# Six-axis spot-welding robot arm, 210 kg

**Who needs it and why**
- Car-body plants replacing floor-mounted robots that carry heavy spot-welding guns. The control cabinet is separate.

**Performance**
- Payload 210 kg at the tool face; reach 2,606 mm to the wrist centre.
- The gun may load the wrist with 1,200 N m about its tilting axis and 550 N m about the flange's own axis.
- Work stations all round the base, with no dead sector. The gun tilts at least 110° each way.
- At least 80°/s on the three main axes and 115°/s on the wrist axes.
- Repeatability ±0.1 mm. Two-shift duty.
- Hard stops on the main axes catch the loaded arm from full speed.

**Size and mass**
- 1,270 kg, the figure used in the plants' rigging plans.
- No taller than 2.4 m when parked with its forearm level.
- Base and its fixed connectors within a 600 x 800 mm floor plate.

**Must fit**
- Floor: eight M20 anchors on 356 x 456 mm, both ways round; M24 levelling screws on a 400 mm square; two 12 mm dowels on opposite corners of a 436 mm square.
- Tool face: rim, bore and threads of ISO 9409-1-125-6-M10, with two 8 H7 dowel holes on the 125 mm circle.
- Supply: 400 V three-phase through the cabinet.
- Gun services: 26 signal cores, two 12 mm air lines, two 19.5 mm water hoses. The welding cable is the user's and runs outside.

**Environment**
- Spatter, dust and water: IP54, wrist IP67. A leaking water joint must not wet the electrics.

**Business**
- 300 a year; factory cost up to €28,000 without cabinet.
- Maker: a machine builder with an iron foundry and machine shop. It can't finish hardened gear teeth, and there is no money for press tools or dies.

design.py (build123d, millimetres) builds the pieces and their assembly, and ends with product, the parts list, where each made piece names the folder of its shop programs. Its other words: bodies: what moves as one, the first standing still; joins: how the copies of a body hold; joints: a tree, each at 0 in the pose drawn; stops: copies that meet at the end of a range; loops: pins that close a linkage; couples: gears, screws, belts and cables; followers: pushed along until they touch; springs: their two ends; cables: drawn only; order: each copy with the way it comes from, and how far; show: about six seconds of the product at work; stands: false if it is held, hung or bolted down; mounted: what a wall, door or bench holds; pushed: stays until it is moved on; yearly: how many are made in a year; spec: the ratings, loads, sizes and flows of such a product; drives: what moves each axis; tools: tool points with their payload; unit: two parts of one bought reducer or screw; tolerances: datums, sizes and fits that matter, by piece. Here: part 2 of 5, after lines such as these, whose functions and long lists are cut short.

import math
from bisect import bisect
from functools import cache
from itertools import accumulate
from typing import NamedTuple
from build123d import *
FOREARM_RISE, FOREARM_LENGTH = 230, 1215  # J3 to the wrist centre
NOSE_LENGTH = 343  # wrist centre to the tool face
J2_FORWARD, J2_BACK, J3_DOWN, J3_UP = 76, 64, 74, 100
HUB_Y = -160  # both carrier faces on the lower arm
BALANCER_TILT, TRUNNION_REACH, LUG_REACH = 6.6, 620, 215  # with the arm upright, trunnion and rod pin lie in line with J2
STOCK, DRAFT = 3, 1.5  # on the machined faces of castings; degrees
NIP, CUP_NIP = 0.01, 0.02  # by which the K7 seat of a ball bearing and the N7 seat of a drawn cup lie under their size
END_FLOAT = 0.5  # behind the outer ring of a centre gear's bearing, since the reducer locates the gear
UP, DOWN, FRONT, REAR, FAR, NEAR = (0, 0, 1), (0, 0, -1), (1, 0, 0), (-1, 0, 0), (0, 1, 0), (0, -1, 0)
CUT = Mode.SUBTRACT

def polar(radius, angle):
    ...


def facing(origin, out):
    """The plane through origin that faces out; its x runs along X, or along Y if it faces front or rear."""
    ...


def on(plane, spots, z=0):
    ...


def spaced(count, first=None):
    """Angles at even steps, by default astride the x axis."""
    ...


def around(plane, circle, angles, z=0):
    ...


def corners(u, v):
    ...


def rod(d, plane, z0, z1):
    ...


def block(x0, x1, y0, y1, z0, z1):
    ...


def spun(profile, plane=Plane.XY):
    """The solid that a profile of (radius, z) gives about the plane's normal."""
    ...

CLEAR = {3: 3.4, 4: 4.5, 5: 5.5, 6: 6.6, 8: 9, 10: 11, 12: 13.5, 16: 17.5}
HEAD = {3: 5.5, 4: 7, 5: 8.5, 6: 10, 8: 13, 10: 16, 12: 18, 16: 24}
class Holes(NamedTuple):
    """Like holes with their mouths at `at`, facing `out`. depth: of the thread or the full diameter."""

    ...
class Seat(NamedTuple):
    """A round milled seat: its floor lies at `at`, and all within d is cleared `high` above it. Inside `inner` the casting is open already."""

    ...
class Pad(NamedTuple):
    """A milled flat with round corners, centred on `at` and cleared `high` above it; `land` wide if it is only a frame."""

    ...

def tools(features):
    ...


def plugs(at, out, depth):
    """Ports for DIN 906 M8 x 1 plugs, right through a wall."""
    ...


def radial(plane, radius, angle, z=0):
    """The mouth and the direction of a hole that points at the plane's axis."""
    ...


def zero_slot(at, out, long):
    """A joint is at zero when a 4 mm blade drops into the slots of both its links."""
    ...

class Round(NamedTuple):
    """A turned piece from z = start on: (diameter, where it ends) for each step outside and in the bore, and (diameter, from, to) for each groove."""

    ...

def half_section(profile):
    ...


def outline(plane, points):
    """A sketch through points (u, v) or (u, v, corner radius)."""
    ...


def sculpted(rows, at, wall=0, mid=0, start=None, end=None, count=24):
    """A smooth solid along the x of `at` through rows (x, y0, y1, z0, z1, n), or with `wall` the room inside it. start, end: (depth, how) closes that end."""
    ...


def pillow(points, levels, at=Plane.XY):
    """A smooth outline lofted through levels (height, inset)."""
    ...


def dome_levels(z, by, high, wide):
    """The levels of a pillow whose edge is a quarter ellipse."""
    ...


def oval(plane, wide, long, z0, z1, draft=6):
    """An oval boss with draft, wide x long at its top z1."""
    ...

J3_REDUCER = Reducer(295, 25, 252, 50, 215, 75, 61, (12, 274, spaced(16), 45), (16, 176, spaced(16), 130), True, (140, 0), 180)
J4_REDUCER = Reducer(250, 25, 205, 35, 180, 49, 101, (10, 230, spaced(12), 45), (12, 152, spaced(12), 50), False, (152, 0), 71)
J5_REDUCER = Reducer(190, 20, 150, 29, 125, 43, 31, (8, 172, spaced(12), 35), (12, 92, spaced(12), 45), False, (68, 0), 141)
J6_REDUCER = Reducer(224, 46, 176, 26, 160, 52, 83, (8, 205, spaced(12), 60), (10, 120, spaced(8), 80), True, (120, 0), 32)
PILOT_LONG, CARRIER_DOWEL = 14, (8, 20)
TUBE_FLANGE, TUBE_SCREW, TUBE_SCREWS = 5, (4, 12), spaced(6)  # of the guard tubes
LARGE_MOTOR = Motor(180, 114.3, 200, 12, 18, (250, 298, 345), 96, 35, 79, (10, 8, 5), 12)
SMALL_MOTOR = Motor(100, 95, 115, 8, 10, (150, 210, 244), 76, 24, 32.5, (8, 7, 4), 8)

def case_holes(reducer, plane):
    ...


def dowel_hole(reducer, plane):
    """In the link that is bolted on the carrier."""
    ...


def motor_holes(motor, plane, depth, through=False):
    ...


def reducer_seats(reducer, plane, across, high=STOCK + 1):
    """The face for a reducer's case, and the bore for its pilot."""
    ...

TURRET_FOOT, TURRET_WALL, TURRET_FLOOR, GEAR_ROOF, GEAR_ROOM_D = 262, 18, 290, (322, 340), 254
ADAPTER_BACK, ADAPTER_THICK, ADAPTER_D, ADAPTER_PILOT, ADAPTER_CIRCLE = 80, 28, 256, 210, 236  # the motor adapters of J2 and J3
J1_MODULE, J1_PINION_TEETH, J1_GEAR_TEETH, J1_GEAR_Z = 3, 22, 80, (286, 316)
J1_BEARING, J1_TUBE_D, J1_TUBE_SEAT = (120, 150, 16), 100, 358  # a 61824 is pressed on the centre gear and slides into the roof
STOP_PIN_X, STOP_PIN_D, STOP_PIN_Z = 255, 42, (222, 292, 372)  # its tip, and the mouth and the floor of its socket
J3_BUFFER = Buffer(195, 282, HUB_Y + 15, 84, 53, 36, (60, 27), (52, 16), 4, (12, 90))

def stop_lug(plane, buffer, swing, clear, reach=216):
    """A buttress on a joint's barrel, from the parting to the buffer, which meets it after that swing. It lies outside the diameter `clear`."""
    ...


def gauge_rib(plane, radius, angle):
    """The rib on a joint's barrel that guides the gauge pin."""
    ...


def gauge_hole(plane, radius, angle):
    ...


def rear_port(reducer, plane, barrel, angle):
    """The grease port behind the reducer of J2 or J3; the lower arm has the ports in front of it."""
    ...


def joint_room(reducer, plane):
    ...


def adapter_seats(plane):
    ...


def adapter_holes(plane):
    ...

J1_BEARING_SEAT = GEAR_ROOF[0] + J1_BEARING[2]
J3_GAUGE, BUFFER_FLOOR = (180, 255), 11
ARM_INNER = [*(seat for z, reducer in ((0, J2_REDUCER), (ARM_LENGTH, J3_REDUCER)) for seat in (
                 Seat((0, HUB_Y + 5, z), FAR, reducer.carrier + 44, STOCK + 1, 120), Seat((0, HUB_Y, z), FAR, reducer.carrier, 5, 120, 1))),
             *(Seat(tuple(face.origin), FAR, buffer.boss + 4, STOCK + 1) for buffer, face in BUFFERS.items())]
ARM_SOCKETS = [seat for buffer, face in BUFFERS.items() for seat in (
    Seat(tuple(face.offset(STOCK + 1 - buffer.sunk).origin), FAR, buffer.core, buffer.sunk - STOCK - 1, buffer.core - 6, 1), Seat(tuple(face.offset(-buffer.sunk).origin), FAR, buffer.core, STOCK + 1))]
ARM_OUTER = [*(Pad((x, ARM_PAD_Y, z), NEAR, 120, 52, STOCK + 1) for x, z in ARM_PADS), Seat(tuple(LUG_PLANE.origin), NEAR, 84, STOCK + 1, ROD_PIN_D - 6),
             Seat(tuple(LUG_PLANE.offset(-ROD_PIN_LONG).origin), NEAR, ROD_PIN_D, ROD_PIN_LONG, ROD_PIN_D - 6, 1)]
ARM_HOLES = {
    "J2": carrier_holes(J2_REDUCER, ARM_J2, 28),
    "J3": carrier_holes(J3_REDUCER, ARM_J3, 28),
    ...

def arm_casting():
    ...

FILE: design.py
@cache
def make_lower_arm():
    with BuildPart() as arm:
        add(arm_casting())
        add(tools([*ARM_INNER, *ARM_SOCKETS, *ARM_OUTER]), mode=CUT)
        add(tools(ARM_HOLES.values()), mode=CUT)
    return arm.part


# ---------------------------------------------------------------- elbow housing, about J3

ELBOW_WALL, ELBOW_BARREL_R, ELBOW_BARREL_END, ELBOW_MOUTH, ELBOW_TUBE_R, GEAR_WALL = 14, 163, 147, 577, 138, (229, 249)
ELBOW_ROWS = [(x, z0, z1, -half, half, n) for x, z0, z1, half, n in (
    (-176, -120, 192, 100, 3), (0, -115, 245, 116, 3.2), (95, -95, 300, 128, 3), (148, -56, 335, 134, 2.8), (176, -13, 350, 136, 2.6), (214, 22, 364, 138, 2.4), (257, 47, 369, 138, 2.25),
    (299, 65, 369, 138, 2.15), (341, 79, 369, 138, 2.05), (426, 90, 368, 138, 2), (500, 92, 368, 138, 2), (ELBOW_MOUTH + STOCK, 92, 368, 138, 2))]
MOTOR_NOTCH = [(-30, 262), (60, 248), (GEAR_WALL[0], 286), (GEAR_WALL[0], 420), (-30, 420)]
J3_PLANE = facing((0, HUB_Y + J3_REDUCER.face, 0), NEAR)
J4_PLANE = facing((535, 0, FOREARM_RISE), FRONT)
MODULE, PINION_TEETH, J4_GEAR_TEETH = 2, 24, 78
J4_MOTOR_PLANE = facing((GEAR_WALL[0] + STOCK, 0, FOREARM_RISE + MODULE * (PINION_TEETH + J4_GEAR_TEETH) / 2), FRONT)
J4_BEARING_X, J4_SEAL_X, J4_SEAL_D = 242, 232, 80
ELBOW_PADS, ELBOW_PAD_Y, ELBOW_PAD_Z, ELBOW_TOP_PADS, ELBOW_TOP = (259, 338), 147, 224, (311, 387), 381
MOTOR_BOSS_TOP = 388
# Two sealed walls keep the elbow's hollow dry: the J4 gears run in a cast drum behind it, and the reducer has its own grease in front of it
DRUM_R, DRUM_SUNK, DRUM_WALL, DRUM_END, DRUM_FACE, DRUM_MOUTH = 104, 8, 10, 302, 319, 168
DISC_D, DISC_CIRCLE, DISC_SCREWS, TUBE_SEAL = 194, 182, spaced(6), (85, 110, 12)
CUP_X, CUP_STEP, CUP_PORT_X, DRAIN_RIB_Z = 474, 199, 493, (100, 140)
ELBOW_TIE = (174, -146, 66)  # a boss for a cable tie, on the front lug
BRACKET_PLANE = facing((33, -130, 212), NEAR)
BRACKET_SCREWS = [(u, v) for u in (-36, 0, 36) for v in (-24, 24)]

ELBOW_NEAR = reducer_seats(J3_REDUCER, J3_PLANE, 302)
ELBOW_ZERO = zero_slot((ELBOW_MOUTH - 8, 3 - ELBOW_TUBE_R, FOREARM_RISE), NEAR, 28)
ELBOW_FAR = adapter_seats(J3_PLANE)
ELBOW_FRONT = [Seat((ELBOW_MOUTH, 0, FOREARM_RISE), FRONT, 2 * ELBOW_TUBE_R + 26, STOCK + 1, 244), Seat(tuple(J4_PLANE.offset(STOCK).origin), FRONT, 253, ELBOW_MOUTH - J4_PLANE.origin.X - STOCK, 246, 1),
               *reducer_seats(J4_REDUCER, J4_PLANE, 253, STOCK), Seat((J4_BEARING_X + 9, 0, FOREARM_RISE), FRONT, 124, STOCK + 1, J4_SEAL_D - 6),
               Seat((J4_BEARING_X, 0, FOREARM_RISE), FRONT, 100 - NIP, 9, J4_SEAL_D - 6, 0.5), Seat((J4_BEARING_X - 1.5, 0, FOREARM_RISE), FRONT, 93, 1.5, J4_SEAL_D - 6),
               Seat((J4_SEAL_X, 0, FOREARM_RISE), FRONT, J4_SEAL_D, J4_BEARING_X - 1.5 - J4_SEAL_X, J4_SEAL_D - 6, 0.8),
               Seat((CUP_X, 0, FOREARM_RISE), FRONT, J4_REDUCER.pilot, J4_PLANE.origin.X - PILOT_LONG - 1 - CUP_X, CUP_STEP - 6), Seat((CUP_X - 13, 0, FOREARM_RISE), FRONT, CUP_STEP, 13, CUP_STEP - 6)]
DRUM_SEAT = Seat((DRUM_FACE, 0, FOREARM_RISE), FRONT, DISC_D, STOCK + 1, DRUM_MOUTH)
ELBOW_REAR = [Pad((J4_MOTOR_PLANE.origin.X, 0, J4_MOTOR_PLANE.origin.Z + 6), REAR, 106, 118, STOCK + 1), Seat(tuple(J4_MOTOR_PLANE.offset(8).origin), REAR, SMALL_MOTOR.pilot, 8, 58, 1)]
ELBOW_HOLES = {
    "J3": case_holes(J3_REDUCER, J3_PLANE),
    "adapter": adapter_holes(J3_PLANE),
    "J3 grease": rear_port(J3_REDUCER, J3_PLANE, ELBOW_BARREL_R + 2, 270),
    "J3 zero": gauge_hole(J3_PLANE, *J3_GAUGE),
    "J4": case_holes(J4_REDUCER, J4_PLANE),
    "motor": motor_holes(SMALL_MOTOR, J4_MOTOR_PLANE, 16),
    "grease": plugs([(GEAR_WALL[0], y, 296) for y in (-66, 66)], REAR, 22),
    "drain way": Holes([(296, -131, 128)], NEAR, 7, 96, through=True),
    "drain": Holes([(296, -131, 128)], NEAR, 8, 12, "tap", fine=1),
    "J4 grease": plugs([(CUP_PORT_X, ELBOW_TUBE_R, FOREARM_RISE)], FAR, 37),  # it leaves by the forearm's neck
    "disc": Holes(around(facing(DRUM_SEAT.at, FRONT), DISC_CIRCLE, DISC_SCREWS), FRONT, 5, 9.5, "tap"),
    "bracket": Holes(on(BRACKET_PLANE, BRACKET_SCREWS), NEAR, 6, 16, "tap"),
    "far bracket": Holes(on(BRACKET_PLANE, BRACKET_SCREWS, 2 * BRACKET_PLANE.origin.Y), FAR, 6, 16, "tap"),
    "near tooling": Holes(on(BRACKET_PLANE, corners(36, 24)), NEAR, 5, 60, through=True),
    "far tooling": Holes(on(BRACKET_PLANE, corners(36, 24), 2 * BRACKET_PLANE.origin.Y), FAR, 5, 60, through=True),
    "tie": Holes([ELBOW_TIE], NEAR, 8, 12, "tap"),
    "near pads": Holes([(x, -ELBOW_PAD_Y, ELBOW_PAD_Z + v) for x in ELBOW_PADS for v in (-30, 30)], NEAR, 8, 12, "tap"),
    "far pads": Holes([(x, ELBOW_PAD_Y, ELBOW_PAD_Z + v) for x in ELBOW_PADS for v in (-30, 30)], FAR, 8, 12, "tap"),
}


@cache
def elbow_skin():
    with BuildPart() as skin:
        add(sculpted(ELBOW_ROWS, Plane.XZ, start=(110, "dome"), count=30))
        extrude(outline(Plane.XZ, MOTOR_NOTCH), 200, both=True, mode=CUT)
        barrel = spun([(0, J3_PLANE.origin.Y - STOCK), (ELBOW_BARREL_R, J3_PLANE.origin.Y - STOCK), (ELBOW_BARREL_R + 3, 0), (ELBOW_BARREL_R - 1, ELBOW_BARREL_END), (0, ELBOW_BARREL_END)], facing((0, 0, 0), FAR))
        add(barrel.fillet(5, barrel.edges().sort_by(Axis.Y)[-1:]))
        # the J4 motor's boss with its fairing, and pads for the user's fittings
        with BuildSketch(Plane.YZ.offset(GEAR_WALL[0])):
            with Locations((0, J4_MOTOR_PLANE.origin.Z)):
                RectangleRounded(112, 2 * (MOTOR_BOSS_TOP - J4_MOTOR_PLANE.origin.Z), 12)
        extrude(amount=46)
        add(spun([(0, 40), (46, 40), (22, 120), (0, 120)], J4_MOTOR_PLANE))
        add([oval(facing((x, 0, 0), UP).rotated((0, 0, 90)), 70, 30, 354, ELBOW_TOP) for x in ELBOW_TOP_PADS])
        for out in (NEAR, FAR):
            add([oval(facing((x, 0, ELBOW_PAD_Z), out).rotated((0, 90, 0)), 88, 30, 118, ELBOW_PAD_Y) for x in ELBOW_PADS])
        add(spun([(0, 84), (19, 84), (15, 131), (0, 131)], facing((296, 0, 128), NEAR)))
        add([stop_lug(J3_PLANE, J3_BUFFER, J3_DOWN, 304), stop_lug(J3_PLANE, J3_BUFFER, -J3_UP, 304, 200), gauge_rib(J3_PLANE, *J3_GAUGE)])
        add(spun([(0, -10), (11, -10), (9, 0), (0, 0)], facing(ELBOW_TIE, NEAR)))
        extrude(outline(BRACKET_PLANE, [(u, v, 8) for u, v in corners(48, 37)]), -2 * BRACKET_PLANE.origin.Y, dir=FAR)
    return skin.part


@cache
def elbow_room():
    axis, pilot = facing((0, 0, FOREARM_RISE), FRONT), J4_REDUCER.pilot / 2 - STOCK
    bearing_boss = rod(120, axis, GEAR_WALL[0], J4_BEARING_X + 9 + STOCK)
    with BuildPart() as room:
        add(sculpted(ELBOW_ROWS[:-1], Plane.XZ, ELBOW_WALL, start=(110, "dome"), count=26))
        add([rod(2 * ELBOW_BARREL_R + 10, Plane.XZ, -200, 200), block(*GEAR_WALL, -200, 200, -100, 400), block(CUP_X - 12, 600, -200, 200, 0, 400),
             block(-200, -120, -200, 200, -200, 300), *(block(-20, 86, y - 20, y + 20, 160, 300) for y in (-110, 110)),
             *(block(x - 14, x + 14, y - 20, y + 20, ELBOW_PAD_Z - 44, ELBOW_PAD_Z + 44) for x in ELBOW_PADS for y in (-142, 142))], mode=CUT)
        extrude(outline(Plane.XY.offset(174), [(x, y, 20) for x, y in ((-52, -72), (100, -72), (100, 72), (-52, 72))]), 200, dir=UP)
        # the drum, with a block round the pinion and a rib for the drain
        drum, pinion = facing((0, 0, FOREARM_RISE - DRUM_SUNK), FRONT), J4_MOTOR_PLANE.origin.Z
        add([rod(2 * (DRUM_R + DRUM_WALL), drum, GEAR_WALL[1], DRUM_FACE + STOCK), block(GEAR_WALL[1], 292, -40, 40, pinion - 30, 400), block(GEAR_WALL[1], 308, -140, -30, *DRAIN_RIB_Z)], mode=CUT)
        add([rod(2 * DRUM_R, drum, GEAR_WALL[1], DRUM_END) - bearing_boss, rod(DRUM_MOUTH, axis, DRUM_END, DRUM_FACE + STOCK + 1)])
        add(spun([(0, CUP_X - 20), (CUP_STEP / 2 - STOCK, CUP_X - 20), (CUP_STEP / 2 - STOCK, CUP_X + STOCK), (pilot, CUP_X + STOCK), (pilot, J4_PLANE.origin.X + STOCK), (123, J4_PLANE.origin.X + STOCK), (123, 620), (0, 620)], axis))
        add([rod(J4_SEAL_D - 6, axis, 200, 270), rod(58, J4_MOTOR_PLANE, -20, 49)])
    return room.part


@cache
def elbow_casting():
    with BuildPart() as elbow:
        add(elbow_skin())
        add([elbow_room(), joint_room(J3_REDUCER, J3_PLANE), rod(308, J3_PLANE, STOCK, 80)], mode=CUT)
    return elbow.part


@cache
def make_elbow_housing():
    with BuildPart() as elbow:
        add(elbow_casting())
        add(tools([*ELBOW_NEAR, ELBOW_ZERO, *ELBOW_FAR, *ELBOW_FRONT, DRUM_SEAT, *ELBOW_REAR]), mode=CUT)
        add(tools(ELBOW_HOLES.values()), mode=CUT)
    return elbow.part


# ---------------------------------------------------------------- forearm, about the wrist centre

FOREARM_REAR = ELBOW_MOUTH + 2 - FOREARM_LENGTH
FOREARM_ROWS = [(x, -high, high, -wide, wide, n) for x, high, wide, n in (
    (FOREARM_REAR - STOCK, 136, 136, 2), (-605, 135, 141, 2.3), (-560, 133, 150, 3.4), (-500, 133, 154, 5), (-420, 132, 154, 6), (-290, 128, 154, 6), (-170, 122, 152, 5), (-105, 116, 150, 4))]
SIDE_HALF = [(90, 52), (52, 90), (0, 104), (-80, 110), (-170, 116), (-290, 122), (-400, 124), (-470, 121), (-530, 103), (-572, 58)]
SIDE = [(103, 0), *SIDE_HALF, (-586, 0), *((x, -z) for x, z in SIDE_HALF[::-1])]  # the outline of the cheeks and their covers
CHEEK_INSIDE, CHEEK_FLOOR, CHEEK_RIM, RIM_WIDE, FORK_ROOT = 118, 134, 158, 16, -235
FORK_FLAT, MOTOR_WINDOW = (-150, 120), 104  # the cheeks' inner faces are milled over this length, and the motors' windows to this size
BAY_REAR, BAY_FLOOR, BAY_ROOF, HATCH_X, HATCH_Z, HATCH = -598, -108, 114, -420, -124, (300, 190)
HUB_D, HUB_PILOT, HUB_CIRCLE, HUB_SCREWS = 170, 120, 148, spaced(16)
HUB_BOSS, AXLE_BOSS, AXLE_RECESS = 5, 14, (20, 4)  # over the cheek's floor, so that no hole goes through it
WHEEL_TEETH, IDLER_TEETH, TRAIN_SLOPE = 40, 62, 5
MOTOR_PLATE, PLATE_BOLTS, PLATE_DOWELS = (136, 116, 12), corners(61, 44), [(-61, -24), (61, 24)]
PLATE_PIN, PLATE_DIAMOND = (6, 16), (5.97, 1.2, 4.5)  # a round dowel places each motor plate, and a diamond pin clocks it
COVER_SCREWS = [(-578, 0), (95, 0), *((x, side * z) for x, z in ((-526, 96), (-417, 116), (-292, 114), (-163, 108), (-35, 99), (52, 81)) for side in (1, -1))]
HATCH_SCREWS = [*corners(104, 78), (0, 84), (0, -84), (-140, 0), (140, 0)]
FOREARM_J4 = facing((J4_PLANE.origin.X - FOREARM_LENGTH, 0, 0), FRONT)
FOREARM_BORE, BOLT_SEAT = 108, -600
# A straight driver reaches the J4 carrier's bolts through the fork's root; a gasketed cover then shuts the motor bay
BAY_FRONT, BAY_WAY, BAY_COVER, BAY_CIRCLE = -252, 172, (202, 2), 188
# The leads of J5 and J6 are tied to a bracket where they leave J4; the gun's lines are lashed to two cast bars that bridge the motors
FOREARM_BRACKET, FOREARM_BRACKET_SCREWS = facing((BOLT_SEAT, 0, -29), FRONT).rotated((90, 0, 0)), [(-25, -31), (-25, 31)]
BRIDGES, BRIDGE_Z, BRIDGE_D = (-480, -320), 37, 12
DRESS_THREADS, DRESS_PAD_Z = [(x, y, 130) for x in (-380, -300) for y in (-40, 40)], 104  # in the roof, for the clamp of the user's dress pack
J4_GREASE_R, J4_OUTLET_X = 63, -618  # the way that the J4 reducer's grease leaves by
BAY_PLANE, BAY_SCREWS = facing((FORK_ROOT - STOCK, 0, 0), FRONT), [polar(BAY_CIRCLE / 2, a) for a in spaced(8)]


class Train(NamedTuple):
    """A row of spur gears in one cheek, from a wheel on the J5 axis back to a motor's pinion."""

    out: tuple
    idlers: int

    @property
    def teeth(self):
        return [WHEEL_TEETH, *[IDLER_TEETH] * self.idlers, PINION_TEETH]

    @property
    def planes(self):
        """One for each gear, on the cheek's floor."""
        reach = [0, *accumulate(MODULE * (a + b) / 2 for a, b in zip(self.teeth, self.teeth[1:]))]
        return [facing((polar(-r, TRAIN_SLOPE)[0], 0, polar(-r, TRAIN_SLOPE)[1]), self.out).offset(CHEEK_FLOOR) for r in reach]


J5_TRAIN, J6_TRAIN = Train(NEAR, 3), Train(FAR, 2)


def cheek_seats(train):
    hub, *idlers, motor = train.planes
    at = lambda plane, z: tuple(plane.offset(z).origin)
    return [Seat(at(hub, HUB_BOSS + STOCK), train.out, HUB_D + 2, CHEEK_RIM - CHEEK_FLOOR - HUB_BOSS, HUB_D - 10), Seat(at(hub, HUB_BOSS), train.out, HUB_D + 2, STOCK, HUB_PILOT - 6),
            Seat(at(hub, -17), train.out, HUB_PILOT, 17 + HUB_BOSS, HUB_PILOT - 6, 1),
            *(Seat(at(idler, AXLE_BOSS), train.out, 32, STOCK + 1) for idler in idlers), Pad(at(motor, 0), train.out, MOTOR_PLATE[0] + 2, MOTOR_PLATE[1] + 4, STOCK + 1, 12, 24),
            Pad(at(motor, -18), train.out, MOTOR_WINDOW, MOTOR_WINDOW, 18, 10, 12)]


def axle_recesses(train):
    return [Seat(tuple(idler.offset(AXLE_BOSS - AXLE_RECESS[1]).origin), train.out, *AXLE_RECESS, 0, 0.5) for idler in train.planes[1:-1]]


def cheek_holes(train):
    hub, *_, motor = train.planes
    return {
        "hub": Holes(around(hub, HUB_CIRCLE, HUB_SCREWS, HUB_BOSS), train.out, 8, 12.5, "tap"),
        "axles": Holes([seat.at for seat in axle_recesses(train)], train.out, 8, 14, "tap"),
        "plate": Holes(on(motor, PLATE_BOLTS), train.out, 6, 9.5, "tap"),
        "dowels": Holes(on(motor, PLATE_DOWELS), train.out, 6, 9, "ream"),
        "cover": Holes(on(hub, COVER_SCREWS, CHEEK_RIM - CHEEK_FLOOR), train.out, 5, 11, "tap"),
        "grease": plugs([(-130, CHEEK_INSIDE * train.out[1], z) for z in (-76, 76)], (0, -train.out[1], 0), 15),
    }


FOREARM_END = [Seat((FOREARM_REAR, 0, 0), REAR, 280, STOCK + 1, FOREARM_BORE - 6), Seat((FOREARM_REAR + 5, 0, 0), REAR, J4_REDUCER.carrier, 5, FOREARM_BORE - 6, 1),
               Seat((BAY_REAR + STOCK, 0, 0), REAR, FOREARM_BORE, BAY_REAR + STOCK - FOREARM_REAR - 5, FOREARM_BORE - 6)]
FOREARM_UNDER = [Pad((HATCH_X, 0, HATCH_Z), DOWN, HATCH[0] + 4, HATCH[1] + 4, 12, 62, 26)]
FOREARM_BOLT_SEAT = Seat((BOLT_SEAT, 0, 0), FRONT, 184, 6)
BAY_SEAT = Seat(tuple(BAY_PLANE.origin), FRONT, BAY_COVER[0] + 2, STOCK + 1, BAY_WAY)
FOREARM_ZEROS = {"J4": zero_slot((FOREARM_REAR + 4, 3 - ELBOW_TUBE_R, 0), NEAR, 20), "J5": zero_slot((SIDE[0][0] - 1.5, -CHEEK_INSIDE - 10, 0), FRONT, 28)}
CHEEK_HOLES = {train: cheek_holes(train) for train in (J5_TRAIN, J6_TRAIN)}

FOREARM_HOLES = {
    "carrier": Holes(around(FOREARM_J4, J4_REDUCER.bolts[1], J4_REDUCER.bolts[2], J4_REDUCER.face), REAR, CLEAR[12], 34, through=True),
    "dowel": dowel_hole(J4_REDUCER, FOREARM_J4),
    "grease way": Holes([(FOREARM_REAR + 5, 0, -J4_GREASE_R)], REAR, 6, J4_OUTLET_X - FOREARM_REAR - 4),
    "grease bore": Holes([(J4_OUTLET_X, 0, -136)], DOWN, 7, 136 - J4_GREASE_R),
    "grease": Holes([(J4_OUTLET_X, 0, -136)], DOWN, 8, 12, "tap", fine=1),
    "lead bracket": Holes(on(FOREARM_BRACKET, FOREARM_BRACKET_SCREWS), FRONT, 5, 10, "tap"),
    "dress pack": Holes([(x, y, z + 2) for x, y, z in DRESS_THREADS], UP, 8, 17, "tap"),
    "bay": Holes(on(BAY_PLANE, BAY_SCREWS), FRONT, 5, 8.5, "tap"),
    "hatch": Holes(on(facing((HATCH_X, 0, HATCH_Z), DOWN), HATCH_SCREWS), DOWN, 5, 10, "tap"),
}


@cache
def forearm_skin():
    with BuildPart() as skin:
        add(sculpted(FOREARM_ROWS, Plane.XZ, count=24))
        for out in (NEAR, FAR):
            add(pillow(SIDE, [(60, -2.5), (CHEEK_RIM + STOCK, 0)], facing((0, 0, 0), out)))
    return skin.part


def fork_gap():
    with BuildSketch(Plane.XY.offset(-170)) as gap:
        with Locations((FORK_ROOT + 200, 0)):
            SlotOverall(400, 2 * (CHEEK_INSIDE - STOCK))
        with Locations((100, 0)):
            Rectangle(200, 2 * (CHEEK_INSIDE - STOCK))
    return gap.sketch


@cache
def forearm_room():
    """The motor bay, with its hatch, the cables' ways in and out, and the gap of the fork."""
    with BuildPart() as room:
        with BuildSketch(Plane.YZ.offset(BAY_REAR)):
            Circle(100)
        with BuildSketch(Plane.YZ.offset(BAY_REAR + 70)):
            with Locations((0, (BAY_ROOF + BAY_FLOOR) / 2)):
                RectangleRounded(2 * CHEEK_INSIDE, BAY_ROOF - BAY_FLOOR, 16)
        loft()
        with BuildSketch(Plane.YZ.offset(BAY_REAR + 70)):
            with Locations((0, (BAY_ROOF + BAY_FLOOR) / 2)):
                RectangleRounded(2 * CHEEK_INSIDE, BAY_ROOF - BAY_FLOOR, 16)
        with BuildSketch(Plane.YZ.offset(BAY_FRONT)):
            RectangleRounded(2 * CHEEK_INSIDE, 206, 16)
        loft()
        add([rod(BRIDGE_D, facing((x, 0, BRIDGE_Z), FAR), -CHEEK_FLOOR, CHEEK_FLOOR) for x in BRIDGES], mode=CUT)
        add([spun([(0, DRESS_PAD_Z), (11, DRESS_PAD_Z), (14, z), (0, z)], Plane((x, y, 0))) for x, y, z in DRESS_THREADS], mode=CUT)
        extrude(fork_gap(), 340)
        add([rod(FOREARM_BORE - 6, Plane.YZ, FOREARM_REAR - 40, BAY_REAR + 1), rod(BAY_WAY, Plane.YZ, BAY_FRONT - 1, FORK_ROOT + 1), rod(BAY_COVER[0] + 6, Plane.YZ, FORK_ROOT, FORK_ROOT + 100)])
        for z, grown, depth in ((HATCH_Z - STOCK, 2, -40), (HATCH_Z - STOCK - 1, -40, 30)):
            with BuildSketch(Plane((HATCH_X, 0, z))):
                RectangleRounded(HATCH[0] + grown, HATCH[1] + grown, 60 + grown / 2)
            extrude(amount=depth)
    return room.part


@cache
def forearm_casting():
    with BuildPart() as forearm:
        add(forearm_skin())
        add(forearm_room(), mode=CUT)
        for train in (J5_TRAIN, J6_TRAIN):
            hub, *idlers, motor = train.planes
            add(pillow(SIDE, [(-2, RIM_WIDE + 1.5), (34, RIM_WIDE)], hub), mode=CUT)
            add([rod(HUB_D + 8, hub, -6, HUB_BOSS + STOCK), *(spun([(0, -6), (15, -6), (14.4, AXLE_BOSS + STOCK), (0, AXLE_BOSS + STOCK)], plane) for plane in idlers)])
            extrude(outline(motor.offset(-6), [(u, v, 12) for u, v in corners(MOTOR_PLATE[0] / 2, MOTOR_PLATE[1] / 2)]), 6 + STOCK, dir=train.out)
            add(rod(HUB_PILOT - 6, hub, -30, 30), mode=CUT)
            extrude(outline(motor.offset(-20), [(u, v, 8) for u, v in corners(*[MOTOR_WINDOW / 2 - STOCK] * 2)]), 30, dir=train.out, mode=CUT)
    return forearm.part


@cache
def make_forearm():
    with BuildPart() as forearm:
        add(forearm_casting())
        add([block(-700, 200, y, y + 10, -150, 150) for y in (CHEEK_RIM, -CHEEK_RIM - 10)], mode=CUT)
        extrude(outline(Plane.XY, [(x, side * CHEEK_INSIDE, 10) for x, side in zip((*FORK_FLAT, *FORK_FLAT[::-1]), (-1, -1, 1, 1))]), 150, both=True, mode=CUT)
        add(tools([*cheek_seats(J5_TRAIN), *cheek_seats(J6_TRAIN), *FOREARM_END, *FOREARM_UNDER, FOREARM_BOLT_SEAT, BAY_SEAT, *FOREARM_ZEROS.values()]), mode=CUT)
        add(tools([*axle_recesses(J5_TRAIN), *axle_recesses(J6_TRAIN)]), mode=CUT)
        add(tools([*FOREARM_HOLES.values(), *CHEEK_HOLES[J5_TRAIN].values(), *CHEEK_HOLES[J6_TRAIN].values()]), mode=CUT)
    return forearm.part


COVER_CROWN, COVER_ROOM = dome_levels(-2, -0.2, 35.5, 62), dome_levels(-8, RIM_WIDE - 2, 36, 46)  # from the rim's face
COVER_SEATS = [Seat((x, z, 8), UP, 14, 16) for x, z in COVER_SCREWS]
COVER_HOLES = Holes(on(Plane.XY, COVER_SCREWS, 8), UP, CLEAR[5], 9, through=True)
GASKET, GASKET_SQUEEZED = 1, 0.85


@cache
def cover_casting():
    with BuildPart() as cover:
        add(pillow(SIDE, COVER_CROWN))
        add(pillow(SIDE, COVER_ROOM), mode=CUT)
    return cover.part


@cache
def make_side_cover():
    with BuildPart() as cover:
        add(cover_casting())
        add(block(-700, 200, -150, 150, -10, 0), mode=CUT)
        add(tools([*COVER_SEATS, COVER_HOLES]), mode=CUT)
    return cover.part


# ---------------------------------------------------------------- wrist body and tool flange, about the wrist centre

WRIST_HALF, WRIST_RING_R, WRIST_RING_X, DRIVE_BARREL_R, SUPPORT_BARREL_R = 116, 115, 113, 105, 73
CABLE_SLOT, SLOT_FLOOR = 56, 67
J5_PLANE = facing((0, J5_REDUCER.face + 1 - WRIST_HALF, 0), NEAR)
J6_PLANE = facing((156, 0, 0), FRONT)
LAY_TEETH, J6_GEAR_TEETH, MITRE_BACK = 19, 45, 45
LAY_Y = MODULE * (LAY_TEETH + J6_GEAR_TEETH) / 2
LAY_PLANE, CROSS_PLANE = facing((MITRE_BACK, LAY_Y, 0), FRONT), facing((0, LAY_Y + MITRE_BACK, 0), FAR)
SHAFT_BEARINGS, SHAFT_BORE, CIRCLIP_GROOVE = (5, 27), 42 - NIP, (44.5, 1.85)  # where a wrist shaft's bearings start
GEAR_FLOOR, SUPPORT_BEARING_Y, SUPPORT_SEAL_Y = 90, 93, 104
J6_BEARING, J6_BEARING_X, J6_SEAL_X = (60, 78, 10), 80, 71  # it carries the centre gear
GUIDE_SCREWS = [(13, 92), (13, -92)]

WRIST_NEAR = [Seat((0, -WRIST_HALF, 0), NEAR, 2 * DRIVE_BARREL_R + 4, STOCK + 1, 184), Seat(tuple(J5_PLANE.offset(STOCK).origin), NEAR, 192, J5_REDUCER.face + 1 - STOCK, 186, 1), *reducer_seats(J5_REDUCER, J5_PLANE, 192, STOCK)]
WRIST_FAR = [Seat((0, WRIST_HALF, 0), FAR, 2 * SUPPORT_BARREL_R + 6, STOCK + 1, 86), Seat((0, SUPPORT_SEAL_Y - 0.5, 0), FAR, 110, WRIST_HALF - SUPPORT_SEAL_Y + 0.5, 86, 1),
             Seat((0, SUPPORT_BEARING_Y, 0), FAR, 100 - NIP, 10.5, 86, 0.5), Seat((0, SUPPORT_BEARING_Y - 6, 0), FAR, 94, 6, 86)]
WRIST_FRONT = [*reducer_seats(J6_REDUCER, J6_PLANE, 2 * WRIST_RING_R + 6), Seat((J6_BEARING_X - END_FLOAT, 0, 0), FRONT, J6_BEARING[1] - NIP, J6_BEARING[2] + END_FLOAT, 54, 0.5),
               Seat((J6_SEAL_X, 0, 0), FRONT, 72, J6_BEARING_X - END_FLOAT - J6_SEAL_X, 54, 0.8),
               Seat(tuple(LAY_PLANE.offset(SHAFT_BEARINGS[0]).origin), FRONT, SHAFT_BORE, GEAR_FLOOR - MITRE_BACK - SHAFT_BEARINGS[0], 36, 0.5)]
WRIST_GROOVE = Seat(tuple(LAY_PLANE.offset(SHAFT_BEARINGS[1] + 12).origin), FRONT, *CIRCLIP_GROOVE)
WRIST_ZERO = zero_slot((J6_PLANE.origin.X - 10, 3 - WRIST_RING_R, 0), NEAR, 32)  # for J5 and J6
WRIST_HOLES = {
    "J5": case_holes(J5_REDUCER, J5_PLANE),
    "J6": case_holes(J6_REDUCER, J6_PLANE),
    "guides": Holes([(WRIST_RING_X, side * y, z) for y, z in GUIDE_SCREWS for side in (1, -1)], REAR, 5, 10, "tap"),
    "grease": plugs([(WRIST_RING_X, 0, z) for z in (-70, 70)], REAR, 16),
    # behind the J5 reducer, whose grease goes on through the drive hub to the cheek's plugs, and into the mitre gears' room
    **{f"J5 grease {side}": plugs([(0, -48, out[2] * DRIVE_BARREL_R)], out, 35) for side, out in (("above", UP), ("below", DOWN))},
    **{f"mitre grease {side}": plugs([(0, 60, out[2] * SUPPORT_BARREL_R)], out, 23) for side, out in (("above", UP), ("below", DOWN))},
    # for the bracket that leads the user's weld cable to a window of the tool flange
    **{f"dress pack {angle}": Holes(*radial(J6_PLANE, WRIST_RING_R, angle, -24), 8, 12, "tap") for angle in (-90, -60, 60, 90)},
}


@cache
def wrist_skin():
    across, face = facing((0, 0, 0), FAR), J6_PLANE.origin.X + STOCK
    with BuildPart() as skin:
        add([rod(2 * DRIVE_BARREL_R, across, -WRIST_HALF - STOCK, -20), rod(2 * SUPPORT_BARREL_R, across, 20, WRIST_HALF + STOCK)])
        add(spun([(0, 30), (72, 30), (92, 60), (98, WRIST_RING_X - 2), (WRIST_RING_R - 6, WRIST_RING_X), (WRIST_RING_R, WRIST_RING_X + 6), (WRIST_RING_R, face), (0, face)], Plane.YZ))
    return skin.part


@cache
def wrist_rooms():
    """What is cored: the rooms of the J6 gears and reducer, of the mitre gears and of the J5 reducer, and the slot that the gun's leads swing in."""
    with BuildPart() as front:
        add([rod(J6_REDUCER.pilot - 2 * STOCK, Plane.YZ, 126, 190), rod(100, Plane.YZ, GEAR_FLOOR, 130), rod(54, Plane.YZ, SLOT_FLOOR, 100),
             rod(50, LAY_PLANE, GEAR_FLOOR - MITRE_BACK, 97), rod(36, LAY_PLANE, 2, 50), rod(56, facing((104, -54, 0), FRONT), 0, 26)])
    with BuildPart() as mitres:
        add(spun([(0, 35), (50, 35), (52, 40), (52, 84), (43, 88), (43, 150), (0, 150)], facing((0, 0, 0), FAR)))
        add(block(MITRE_BACK + 2, 60, LAY_Y - 25, LAY_Y + 23, -25, 25), mode=CUT)
    with BuildPart() as slot:
        with BuildSketch(Plane.XZ):
            Polygon((-130, -130), (WRIST_RING_X, -130), (WRIST_RING_X, -62), (SLOT_FLOOR, -50), (SLOT_FLOOR, 50), (WRIST_RING_X, 62), (WRIST_RING_X, 130), (-130, 130), align=None)
        extrude(amount=CABLE_SLOT / 2, both=True)
    cored, back = J5_REDUCER.pilot / 2 - STOCK, -J5_REDUCER.back - 5
    return front.part, mitres.part, spun([(0, back), (cored, back), (cored, STOCK), (93, STOCK), (93, 80), (0, 80)], J5_PLANE), slot.part


@cache
def wrist_casting():
    with BuildPart() as wrist:
        add(wrist_skin())
        for room in wrist_rooms():
            add(room, mode=CUT)
    return wrist.part


@cache
def make_wrist_body():
    with BuildPart() as wrist:
        add(wrist_casting())
        add(tools([*WRIST_NEAR, *WRIST_FAR, *WRIST_FRONT, WRIST_GROOVE, WRIST_ZERO]), mode=CUT)
        add(tools(WRIST_HOLES.values()), mode=CUT)
    return wrist.part


NOSE_ROOT, NOSE_ROOT_D, NOSE_D, NOSE_BORE, TOOL_CIRCLE, NOSE_WAY = 204, 186, 160, 80, 125, 74
NOSE_ROOM, NOSE_WINDOW = (232, 312, 126), (72, 74, 20)
NOSE_SEAT = J6_PLANE.origin.X + J6_REDUCER.face
NOSE_OUTSIDE = [(NOSE_ROOT_D / 2, NOSE_ROOT), (NOSE_ROOT_D / 2, 214), (86, 232), (81.5, 256), (NOSE_D / 2, 290), (NOSE_D / 2, NOSE_LENGTH - 3), (NOSE_D / 2 - 3, NOSE_LENGTH)]
NOSE_INSIDE = [(NOSE_BORE / 2 + 1, NOSE_LENGTH), (NOSE_BORE / 2, NOSE_LENGTH - 1), (NOSE_BORE / 2, 280), (NOSE_WAY / 2, 280), (NOSE_WAY / 2, NOSE_SEAT), (J6_REDUCER.carrier / 2, NOSE_SEAT),
               (J6_REDUCER.carrier / 2, NOSE_ROOT + 1), (J6_REDUCER.carrier / 2 + 1, NOSE_ROOT)]
NOSE_HOLES = {
    "carrier": Holes(around(Plane.XY, J6_REDUCER.bolts[1], J6_REDUCER.bolts[2], NOSE_SEAT), DOWN, 10, 15, "tap"),
    "carrier's dowel": dowel_hole(J6_REDUCER, Plane.XY.offset(J6_PLANE.origin.X)),
    "zero": Holes([(-NOSE_ROOT_D / 2, 0, NOSE_ROOT + 6)], REAR, 4, 7, "ream"),  # for the gauge that lies in the wrist body's slot
    "tool": Holes(around(Plane.XY, TOOL_CIRCLE, spaced(6, 0), NOSE_LENGTH), UP, 10, 20, "tap"),
    "dowels": Holes(around(Plane.XY, TOOL_CIRCLE, spaced(2, 90), NOSE_LENGTH), UP, 8, 15, "ream"),
}


@cache
def nose_room():
    with BuildPart() as room:
        Cylinder(NOSE_ROOM[2] / 2, NOSE_ROOM[1] - NOSE_ROOM[0], align=(Align.CENTER, Align.CENTER, Align.MIN))
        fillet(room.edges().filter_by(GeomType.CIRCLE), 8)
        with BuildSketch(Plane.YZ):
            RectangleRounded(NOSE_WINDOW[1], NOSE_WINDOW[0], NOSE_WINDOW[2], align=(Align.CENTER, Align.MIN))
        extrude(amount=125, both=True)
    return room.part.moved(Location((0, 0, NOSE_ROOM[0])))


@cache
def make_tool_flange():
    with BuildPart() as flange:
        revolve(half_section(NOSE_OUTSIDE + NOSE_INSIDE))
        add(nose_room(), mode=CUT)
        add(tools(NOSE_HOLES.values()), mode=CUT)
    return flange.part


# ---------------------------------------------------------------- balancer, about its trunnions, with x along the rod

SHELL_R, SHELL_BORE_R, SHELL_REAR, SHELL_FLOOR, SHELL_MOUTH, HEAD_R, HEAD_FRONT = 143, 125, -205, -183, 297, 147, 333
BOSS_HALF, HEAD_CIRCLE, HEAD_SPIGOT = 170, 272, 254
# Under the full pull the ears flex and set their pins up to a quarter of a degree askew, which spherical roller bearings 22208 follow
TRUNNION_BEARING, TRUNNION_SEAL, TRUNNION_FLOOR = (40, 80, 23), (50, 80, 8), 138
GUIDE_BOSS, BUSH_D = (228, 76), 44
# Three nested, hot-coiled springs pull 14.2 kN with the arm upright and 29.5 kN at full stretch.
# The most loaded works between 360 and 760 MPa, and each keeps 40 mm between its coils
SPRINGS = {"Core spring": (140, 13, 13.5, -146, 306), "Inner spring": (184, 18, 10, -150, 310), "Outer spring": (240, 24, 7.5, -154, 314)}  # outside, wire, working coils, seats on plate and head
SPRING_FREE, SPRING_SPIGOT = 650, 4
END_CAP_D, END_CAP_CIRCLE, NUT_WAY, JACK_CIRCLE = 130, 110, 60, 90
ROD_D, EYE_X = 40, TRUNNION_REACH - LUG_REACH
SHELL_END = [Seat((SHELL_MOUTH, 0, 0), FRONT, 2 * HEAD_R + 6, STOCK + 1, 2 * SHELL_BORE_R - 4), Seat((SHELL_MOUTH - 9, 0, 0), FRONT, HEAD_SPIGOT, 9, 2 * SHELL_BORE_R - 2, 1)]
SHELL_BOSSES = {out: [Seat((0, out[1] * BOSS_HALF, 0), out, 116, STOCK + 1), Seat((0, out[1] * TRUNNION_FLOOR, 0), out, TRUNNION_BEARING[1] - NIP, BOSS_HALF - TRUNNION_FLOOR, 0, 1),
                      Seat((0, out[1] * (TRUNNION_FLOOR - 2), 0), out, 70, 2)] for out in (NEAR, FAR)}
SHELL_HOLES = {
    "head": Holes(around(Plane.YZ, HEAD_CIRCLE, spaced(12), SHELL_MOUTH), FRONT, 10, 23, "tap"),
    "cap": Holes(around(Plane.YZ, END_CAP_CIRCLE, spaced(4), SHELL_REAR), REAR, 6, 26, "tap", True),
    "jacks": Holes(around(Plane.YZ, JACK_CIRCLE, spaced(2, 0), SHELL_REAR), REAR, 12, 26, "tap", True),  # two screws here push the spring plate, to take the load off the rod's pin
}
HEAD_STEPS = [step for outside, wire, *_, seat in SPRINGS.values() for step in ((outside / 2 - wire - 2, seat - SPRING_SPIGOT), (outside / 2 - wire - 1, seat))]
HEAD_INSIDE = [(GUIDE_BOSS[1] / 2, GUIDE_BOSS[0]), (GUIDE_BOSS[1] / 2 + 3, HEAD_STEPS[0][1]), *HEAD_STEPS, (SHELL_BORE_R - 3, HEAD_STEPS[-1][1]), (SHELL_BORE_R - 2, SHELL_MOUTH - 8)]
HEAD_JOINT = [(HEAD_SPIGOT / 2 - 1, SHELL_MOUTH - 8), (HEAD_SPIGOT / 2 - 0.08, SHELL_MOUTH - 7), (HEAD_SPIGOT / 2 - 0.08, SHELL_MOUTH), (HEAD_R - 1.5, SHELL_MOUTH), (HEAD_R, SHELL_MOUTH + 1.5)]
HEAD_RIM, HEAD_BORE = [(HEAD_R, HEAD_FRONT - 4), (HEAD_R - 4, HEAD_FRONT)], [(BUSH_D / 2 + 1, HEAD_FRONT), (BUSH_D / 2, HEAD_FRONT - 1), (BUSH_D / 2, GUIDE_BOSS[0])]
HEAD_COUNTERBORES = [Seat(tuple(p), FRONT, 17.5, 16) for p in around(Plane.YZ, HEAD_CIRCLE, spaced(12), HEAD_FRONT - 16)]
HEAD_HOLES = {
    "screws": Holes([seat.at for seat in HEAD_COUNTERBORES], FRONT, CLEAR[10], HEAD_FRONT - SHELL_MOUTH - 15, through=True),
    "breathers": Holes(around(Plane.YZ, 96, spaced(2, 90), HEAD_FRONT), FRONT, 7, HEAD_FRONT - HEAD_STEPS[0][1] + 1, through=True),
}


@cache
def shell_skin():
    with BuildPart() as skin:
        with BuildSketch(Plane.XY):
            with BuildLine():
                dome = ThreePointArc((SHELL_REAR, END_CAP_D / 2 + 4), (SHELL_REAR + 4, 108), (SHELL_REAR + 12, SHELL_R))
                Polyline(dome @ 1, (233, SHELL_R), (273, HEAD_R), (SHELL_MOUTH + STOCK, HEAD_R), (SHELL_MOUTH + STOCK, 0), (SHELL_REAR, 0), dome @ 0)
            make_face()
            fillet(vertices().sort_by_distance(dome @ 1)[0], 8)
        revolve(axis=Axis.X)
        add([spun([(0, 100), (64, 100), (55, BOSS_HALF + STOCK), (0, BOSS_HALF + STOCK)], facing((0, 0, 0), out)) for out in (NEAR, FAR)])
    return skin.part


@cache
def shell_room():
    return spun([(0, SHELL_REAR - 40), (NUT_WAY / 2, SHELL_REAR - 40), (NUT_WAY / 2, SHELL_FLOOR), (SHELL_BORE_R - 12, SHELL_FLOOR + 2), (SHELL_BORE_R, SHELL_FLOOR + 11), (SHELL_BORE_R, SHELL_MOUTH + 60), (0, SHELL_MOUTH + 60)], Plane.YZ)


@cache
def make_balancer_shell():
    with BuildPart() as shell:
        add(shell_skin())
        add(shell_room(), mode=CUT)
        add(tools([*SHELL_END, *SHELL_BOSSES[NEAR], *SHELL_BOSSES[FAR]]), mode=CUT)
        add(tools(SHELL_HOLES.values()), mode=CUT)
    return shell.part


@cache
def make_balancer_head():
    with BuildPart() as head:
        add(spun(HEAD_INSIDE + HEAD_JOINT + HEAD_RIM + HEAD_BORE, Plane.YZ))
        add(tools([*HEAD_COUNTERBORES, *HEAD_HOLES.values()]), mode=CUT)
    return head.part


# ---------------------------------------------------------------- gears

# The teeth are hobbed full and case-hardened, and a gear shop then hones their flanks to DIN 3962 grade 6, which is good for the 13.5 m/s of the fastest mesh.
# They are drawn as honed, with 0.12 mm of backlash a mesh (J1: 0.18); the honing is sent out and has no program
PRESSURE_ANGLE, THINNING = math.radians(20), 0.03  # honing thins each tooth by this share of the module


def flank(module, teeth):
    """(radius, half the tooth's angle) from the root to the tip."""
    pitch, involute = module * teeth / 2, lambda a: math.tan(a) - a
    base, root = pitch * math.cos(PRESSURE_ANGLE), pitch - 1.25 * module
    start, tip = max(base, root), pitch + module
    half = lambda r: math.degrees((math.pi / 2 - THINNING) / teeth + involute(PRESSURE_ANGLE) - involute(math.acos(base / r)))
    return [*([(root, half(base))] if root < base else []), *((r, half(r)) for r in (start + (tip - start) * f for f in (0, 0.15, 0.4, 0.7, 1)))]


def gear_outline(module, teeth):
    """Involute teeth, the first centred on x."""
    side, edges = flank(module, teeth), []
    for angle in spaced(teeth, 0):
        rising, falling = ([Vector(polar(r, angle + way * a)) for r, a in side] for way in (-1, 1))
        for points in (rising, falling):
            edges += [Edge.make_spline(points[-5:]), *([Edge.make_line(*points[:2])] if len(side) > 5 else [])]
        gap = [polar(side[0][0], angle + a) for a in (180 / teeth, 360 / teeth - side[0][1])]
        edges += [Edge.make_three_point_arc(rising[-1], polar(side[-1][0], angle), falling[-1]), Edge.make_three_point_arc(falling[0], *gap)]
    return Wire(edges)


def meshed(turn, teeth, toward, other):
    """The turn at which a gear of `other` teeth meshes, lying `toward` degrees from one that stands at `turn`."""
    return toward + 180 + ((toward - turn) * teeth - 180) / other


class Gear(NamedTuple):
    """A spur gear: its turned blank, and (width, depth from the axis) of its keyway."""

    module: float
    teeth: int
    blank: Round
    keyway: tuple = ()

    @property
    def faces(self):
        """Where the teeth start and end."""
        k = self.blank.outside.index(max(self.blank.outside))
        return self.blank.outside[k - 1][1] if k else self.blank.start, self.blank.outside[k][1]


def counterbored(mouths, out, thread, depth, grip):
    """Seats and holes for socket screws whose heads sink `depth` into a face."""
    floors = [tuple(Vector(p) - Vector(out) * depth) for p in mouths]
    return [Seat(at, out, HEAD[thread] + 2, depth + 1) for at in floors], Holes(floors, out, CLEAR[thread], grip + 1, through=True)


def keyway(width, reach, z0=-400, z1=400):
    return block(0, reach, -width / 2, width / 2, z0, z1)


def circlip_groove(z):
    return CIRCLIP_GROOVE[0], z, z + CIRCLIP_GROOVE[1]


def spur_gear(gear, holes=()):
    under = gear.module * (gear.teeth - 3)
    with BuildPart() as wheel:
        revolve(half_section(list(dict.fromkeys((min(r, under / 2), z) for r, z in gear.blank.profile()))))
        if gear.keyway:
            add(keyway(*gear.keyway), mode=CUT)
        if holes or gear.blank.recesses:
            add(tools(holes) + gear.blank.groove_tools(), mode=CUT)
        z0, z1 = gear.faces
        extrude(Pos(0, 0, z0) * Face(gear_outline(gear.module, gear.teeth), [Wire.make_circle(under / 2 - 0.5)]), z1 - z0, dir=UP)
    return wheel.part


SHAFT_SHOULDER, TRAIN_Z = 8, (21, 39)  # on a motor's shaft; the gears' faces over the cheek's floor
BEARING_WIDE, SMALL_KEY, TUBE_KEY = 12, (5, 5, 16, 3), (8, 7, 25, 4)  # a 6004; DIN 6885 keys: width, height, length, depth in the shaft
IDLER_BEARING, IDLER_CLIP, IDLER_TOP = 23, 39, 43  # a double-row 3004 holds each idler square
J1_GEAR = Gear(J1_MODULE, J1_GEAR_TEETH, Round(0, [(J1_MODULE * (J1_GEAR_TEETH + 2), 30), (128, GEAR_ROOF[0] - J1_GEAR_Z[0]), (J1_BEARING[0] + 0.02, J1_BEARING_SEAT - J1_GEAR_Z[0])],
                                               [(130, 9), (106, J1_BEARING_SEAT - J1_GEAR_Z[0])]))
J1_GEAR_CIRCLE, J6_GEAR_CIRCLE = 152, 72
J1_GEAR_SEATS, J1_GEAR_HOLES = counterbored(around(Plane.XY, J1_GEAR_CIRCLE, spaced(8), 30), UP, 8, 12, 18)
J1_PINION = Gear(J1_MODULE, J1_PINION_TEETH, Round(SHAFT_SHOULDER, [(56, 79), (J1_MODULE * (J1_PINION_TEETH + 2), 109)], [(LARGE_MOTOR.shaft, 89), (46, 109)]), (10, 20.8))
MOTOR_PINION = Gear(MODULE, PINION_TEETH, Round(SHAFT_SHOULDER, [(38, TRAIN_Z[0]), (MODULE * (PINION_TEETH + 2), TRAIN_Z[1])], [(SMALL_MOTOR.shaft, TRAIN_Z[1])]), (8, 15.3))
J4_GEAR = Gear(MODULE, J4_GEAR_TEETH, Round(252, [(86, 254), (MODULE * (J4_GEAR_TEETH + 2), 270), (104, 282)], [(80, 282)]), (8, 43.3))
IDLER = Gear(MODULE, IDLER_TEETH, Round(TRAIN_Z[0], [(MODULE * (IDLER_TEETH + 2), TRAIN_Z[1]), (56, IDLER_TOP)], [(36, IDLER_BEARING), (SHAFT_BORE, IDLER_TOP)], 0.3, recesses=[circlip_groove(IDLER_CLIP)]))
SHAFT_END = SHAFT_BEARINGS[1] + BEARING_WIDE
WHEEL = Gear(MODULE, WHEEL_TEETH, Round(SHAFT_END, [(26, 40), (30, 46), (MODULE * (WHEEL_TEETH + 2), 64)], [(16, 64)]), (5, 10.3))
LAY_PINION = Gear(MODULE, LAY_TEETH, Round(SHAFT_END, [(26, 40), (30, 53), (MODULE * (LAY_TEETH + 2), 69)], [(16, 69)]), (5, 10.3))
J6_GEAR = Gear(MODULE, J6_GEAR_TEETH, Round(J6_BEARING_X, [(J6_BEARING[0] + 0.01, GEAR_FLOOR), (63, 98), (MODULE * (J6_GEAR_TEETH + 2), 114)], [(53, 110), (60, 114)]))
J6_GEAR_HOLES = Holes(around(Plane.XY, J6_GEAR_CIRCLE, spaced(8), J6_GEAR.faces[0]), DOWN, CLEAR[4], 17, through=True)


@cache
def make_j1_centre_gear():
    return spur_gear(J1_GEAR, [*J1_GEAR_SEATS, J1_GEAR_HOLES])


@cache
def make_j1_pinion():
    return spur_gear(J1_PINION)


@cache
def make_motor_pinion():
    return spur_gear(MOTOR_PINION)


@cache
def make_j4_gear():
    return spur_gear(J4_GEAR)


@cache
def make_idler():
    return spur_gear(IDLER)


@cache
def make_wrist_wheel():
    return spur_gear(WHEEL)


@cache
def make_lay_pinion():
    return spur_gear(LAY_PINION)


@cache
def make_j6_centre_gear():
    return spur_gear(J6_GEAR, [J6_GEAR_HOLES])


# ---------------------------------------------------------------- turned pieces


def turned(shape, features=()):
    with BuildPart() as piece:
        revolve(half_section(shape.profile()))
        if cutters := tools(features) + shape.groove_tools():
            add(cutters, mode=CUT)
    return piece.part


def key_seat(key, d, z):
    """The closed seat of a key, on the +x side of a shaft."""
    width, _, length, depth = key
    return Pad((d / 2 - depth, 0, z), FRONT, width, length, depth + 1, width / 2 - 0.01)


def guard_tube(d, bore, start, seat):
    """It is screwed down by its flange at `seat`, and an O-ring seals its spigot."""
    return Round(start, [(d - 0.06, seat), (d + 20, seat + TUBE_FLANGE)], [(bore, seat + TUBE_FLANGE)], 1, [(d - TUBE_GROOVE[0], seat - TUBE_RING - TUBE_GROOVE[1] / 2, seat - TUBE_RING + TUBE_GROOVE[1] / 2)])


def flange_holes(tube):
    d, face = tube.outside[-1]
    return Holes(around(Plane.XY, d - 10, TUBE_SCREWS, face), UP, CLEAR[TUBE_SCREW[0]], TUBE_FLANGE + 1, through=True)


# guard tubes for the leads
TUBE_RING, TUBE_CORD, TUBE_GROOVE = 8, 1.5, (2.4, 2.1)
J4_TUBE_D, J6_TUBE_D = 60, 50
J1_TUBE = guard_tube(J1_TUBE_D, 90, 124, J1_TUBE_SEAT)
J4_TUBE = guard_tube(J4_TUBE_D, 52, 224, J4_PLANE.origin.X + J4_REDUCER.face)
J6_TUBE = guard_tube(J6_TUBE_D, 44, SLOT_FLOOR + 2, NOSE_SEAT)
DRIVE_TUBE = Round(J4_BEARING_X, [(80.02, J4_GEAR.blank.start), (80.08, 282), (88, 290), (TUBE_SEAL[0], 498), (79.97, 539.5)], [(66, 539.5)], 0.8)
# The disc shuts the drum. The cup is held in the pilot bore by the reducer's back, and grease comes in through the holes in its rim
DISC_FLANGE, CUP_RING, CUP_END = 6, CUP_X + 7, J4_PLANE.origin.X - J4_REDUCER.back - 0.2
SEAL_DISC = Round(DRUM_FACE, [(DISC_D - 0.1, DRUM_FACE + DISC_FLANGE), (130, DRUM_FACE + 15)], [(92, DRUM_FACE + 3), (TUBE_SEAL[1], DRUM_FACE + 15)])
SEAL_DISC_HOLES = Holes(around(Plane.XY, DISC_CIRCLE, DISC_SCREWS, DRUM_FACE + DISC_FLANGE), UP, CLEAR[5], DISC_FLANGE + 1, through=True)
SEAL_CUP = Round(CUP_X, [(J4_REDUCER.pilot - 0.1, CUP_X + 14), (190, CUP_END)], [(92, CUP_X + 3), (TUBE_SEAL[1], CUP_X + 15), (178, CUP_END)],
                 grooves=[(J4_REDUCER.pilot - 4.8, CUP_RING - 2, CUP_RING + 2)])
SEAL_CUP_HOLES = [Holes(*radial(Plane.XY, 95, angle, CUP_PORT_X + 1), 6, 8, through=True) for angle in spaced(4, 0)]
DRIVE_TUBE_KEYS = [key_seat(TUBE_KEY, 80, z) for z in (267, 521)]
SHIM = (16, 22, 0.5)  # behind each mitre gear, chosen to set the backlash
WRIST_SHAFT = Round(-24, [(15.98, SHIM[2]), (20.01, SHAFT_BEARINGS[0] + BEARING_WIDE), (26, SHAFT_BEARINGS[1]), (20.01, SHAFT_END - 0.3), (15.98, 59)])
WRIST_SHAFT_THREAD = Holes([(0, 0, WRIST_SHAFT.outside[-1][1])], UP, 6, 15, "tap")
WRIST_SHAFT_KEYS = [key_seat(SMALL_KEY, 16, z) for z in (-12, 49)]
IDLER_AXLE = Round(AXLE_BOSS - AXLE_RECESS[1] + 0.5, [(AXLE_RECESS[0] - 0.04, AXLE_BOSS), (26, IDLER_BEARING), (20.01, IDLER_TOP)], grooves=[(19, IDLER_CLIP, IDLER_CLIP + 1.3)])
IDLER_AXLE_HOLE = Holes([(0, 0, IDLER_TOP)], UP, CLEAR[8], IDLER_TOP - IDLER_AXLE.start + 1, through=True)

# what holds each keyed gear on its shaft
END_WASHER = Round(0, [(44, 12)], [(CLEAR[12], 12)])
CAP_RIM = 2.5
PINION_CAP = Round(-5.5, [(SMALL_MOTOR.shaft - 0.2, 0), (30, CAP_RIM)], [(CLEAR[8], CAP_RIM)], 0)
WHEEL_CAP = Round(-4, [(15.8, 0), (22, CAP_RIM)], [(CLEAR[6], CAP_RIM)], 0)

# the pins of the hard stops stand in their links at their full diameter, each drawn home by a screw
STOP_PIN_SCREW = (12, 130)
STOP_PIN_SEAT = STOP_PIN_Z[2] + 17 - STOP_PIN_SCREW[1]
STOP_PIN = Round(STOP_PIN_Z[0], [(STOP_PIN_D - 0.04, STOP_PIN_Z[2])], [(HEAD[12] + 2, STOP_PIN_SEAT), (CLEAR[12], STOP_PIN_Z[2])], 1)

def buffer_pin(buffer):
    (thread, length), neck, tip = buffer.screw, buffer.sleeve[1], buffer.sleeve[1] + buffer.head[1]
    return Round(-buffer.sunk, [(buffer.core - 0.04, neck), (buffer.head[0], tip)], [(CLEAR[thread], length - BUFFER_FLOOR + 1 - buffer.sunk), (HEAD[thread] + 2, tip)], 1)


ADAPTER_FACE = -ADAPTER_BACK - ADAPTER_THICK
ADAPTER = Round(ADAPTER_FACE, [(ADAPTER_D, -ADAPTER_BACK), (ADAPTER_PILOT - 0.1, 8 - ADAPTER_BACK)], [(LARGE_MOTOR.pilot, 8 - ADAPTER_BACK)], 1,
                [(ADAPTER_PILOT - 3.2, 3 - ADAPTER_BACK, 5.7 - ADAPTER_BACK)])
ADAPTER_HOLES = [Holes(around(Plane.XY, ADAPTER_CIRCLE, spaced(8), ADAPTER_FACE), DOWN, CLEAR[10], ADAPTER_THICK + 1, through=True), motor_holes(LARGE_MOTOR, Plane.XY.offset(ADAPTER_FACE), 20)]

# the wrist's hubs, measured from where their shafts' journals start
HUB_ZERO = CROSS_PLANE.origin.Y
HUB_DEEP = CHEEK_FLOOR - HUB_ZERO
HUB_SEAT, HUB_FACE, HUB_NOSE = HUB_DEEP + HUB_BOSS, 44, WRIST_HALF - 1 - HUB_ZERO
HUB_FIT = HUB_PILOT - 0.14  # each hub centres itself in the wrist before its screws are tightened
HUB_BORE = [(36, SHAFT_BEARINGS[0]), (SHAFT_BORE, HUB_FACE)]
DRIVE_HUB = Round(2, [(49.97, HUB_NOSE), (HUB_FIT, HUB_SEAT), (HUB_D, HUB_FACE)], HUB_BORE, recesses=[circlip_groove(SHAFT_END)])
SUPPORT_HUB = Round(SUPPORT_BEARING_Y - HUB_ZERO, [(79.99, SUPPORT_BEARING_Y + 10.4 - HUB_ZERO), (86, SUPPORT_SEAL_Y + 0.6 - HUB_ZERO), (90, CHEEK_INSIDE - HUB_ZERO), (HUB_FIT, HUB_SEAT), (HUB_D, HUB_FACE)],
                    [(60, 2), *HUB_BORE], recesses=[circlip_groove(SHAFT_END)])  # its bearing floats, as the J5 reducer locates the wrist
HUB_SUNK, CARRIER_SUNK = 8.5, 13
HUB_SEATS, HUB_HOLES = counterbored(around(Plane.XY, HUB_CIRCLE, HUB_SCREWS, HUB_FACE), UP, 8, HUB_SUNK, HUB_FACE - HUB_SUNK - HUB_SEAT)
CARRIER_SEATS, CARRIER_HOLES = counterbored(around(Plane.XY, *J5_REDUCER.bolts[1:3], HUB_FACE), UP, J5_REDUCER.bolts[0], CARRIER_SUNK, HUB_FACE - CARRIER_SUNK - HUB_NOSE)
J5_GREASE = (59, (60, 180, 300))  # the circle and the angles of its ways through the J5 reducer and the drive hub
HUB_GREASE = Holes(around(Plane.XY, *J5_GREASE, HUB_FACE), UP, 6, HUB_FACE - HUB_NOSE + 1, through=True)
HUB_DOWEL = dowel_hole(J5_REDUCER, Plane.XY.offset(HUB_NOSE - J5_REDUCER.face))

# the balancer's rod, plate and pins
PLATE_BACK, EYE_BACK, EYE_R, EYE_WIDE, EYE_BORE = -164, 340, 40, 48, 47 - CUP_NIP
PLATE_STEPS = [(outside - 2 * wire - 2, seat + SPRING_SPIGOT) for outside, wire, _, seat, _ in SPRINGS.values()][::-1]
PLATE_FRONT = PLATE_STEPS[-1][1]
SPRING_PLATE = Round(PLATE_BACK, [(240, PLATE_STEPS[0][1] - SPRING_SPIGOT), *PLATE_STEPS], [(28, PLATE_FRONT)], 1)
ROD = Round(-201, [(24, PLATE_BACK + 10), (27.96, PLATE_FRONT), (ROD_D - 0.06, EYE_BACK), (20, EYE_BACK + 24)], edge=1.5, grooves=[(17.7, EYE_BACK, EYE_BACK + 3)])
ROD_THREADS = [(24, 3, ROD.start, PLATE_BACK + 4), (20, 1.5, EYE_BACK + 24, EYE_BACK + 3)]
LOCK_PIN, LOCK_PIN_X = (5, 45), EYE_BACK + 17
ROD_CROSS_HOLE = Holes([(10, 0, LOCK_PIN_X)], FRONT, LOCK_PIN[0], 21, "ream", True)  # it is reamed together with the eye
CAP_D, CAP_THICK = 108, 10
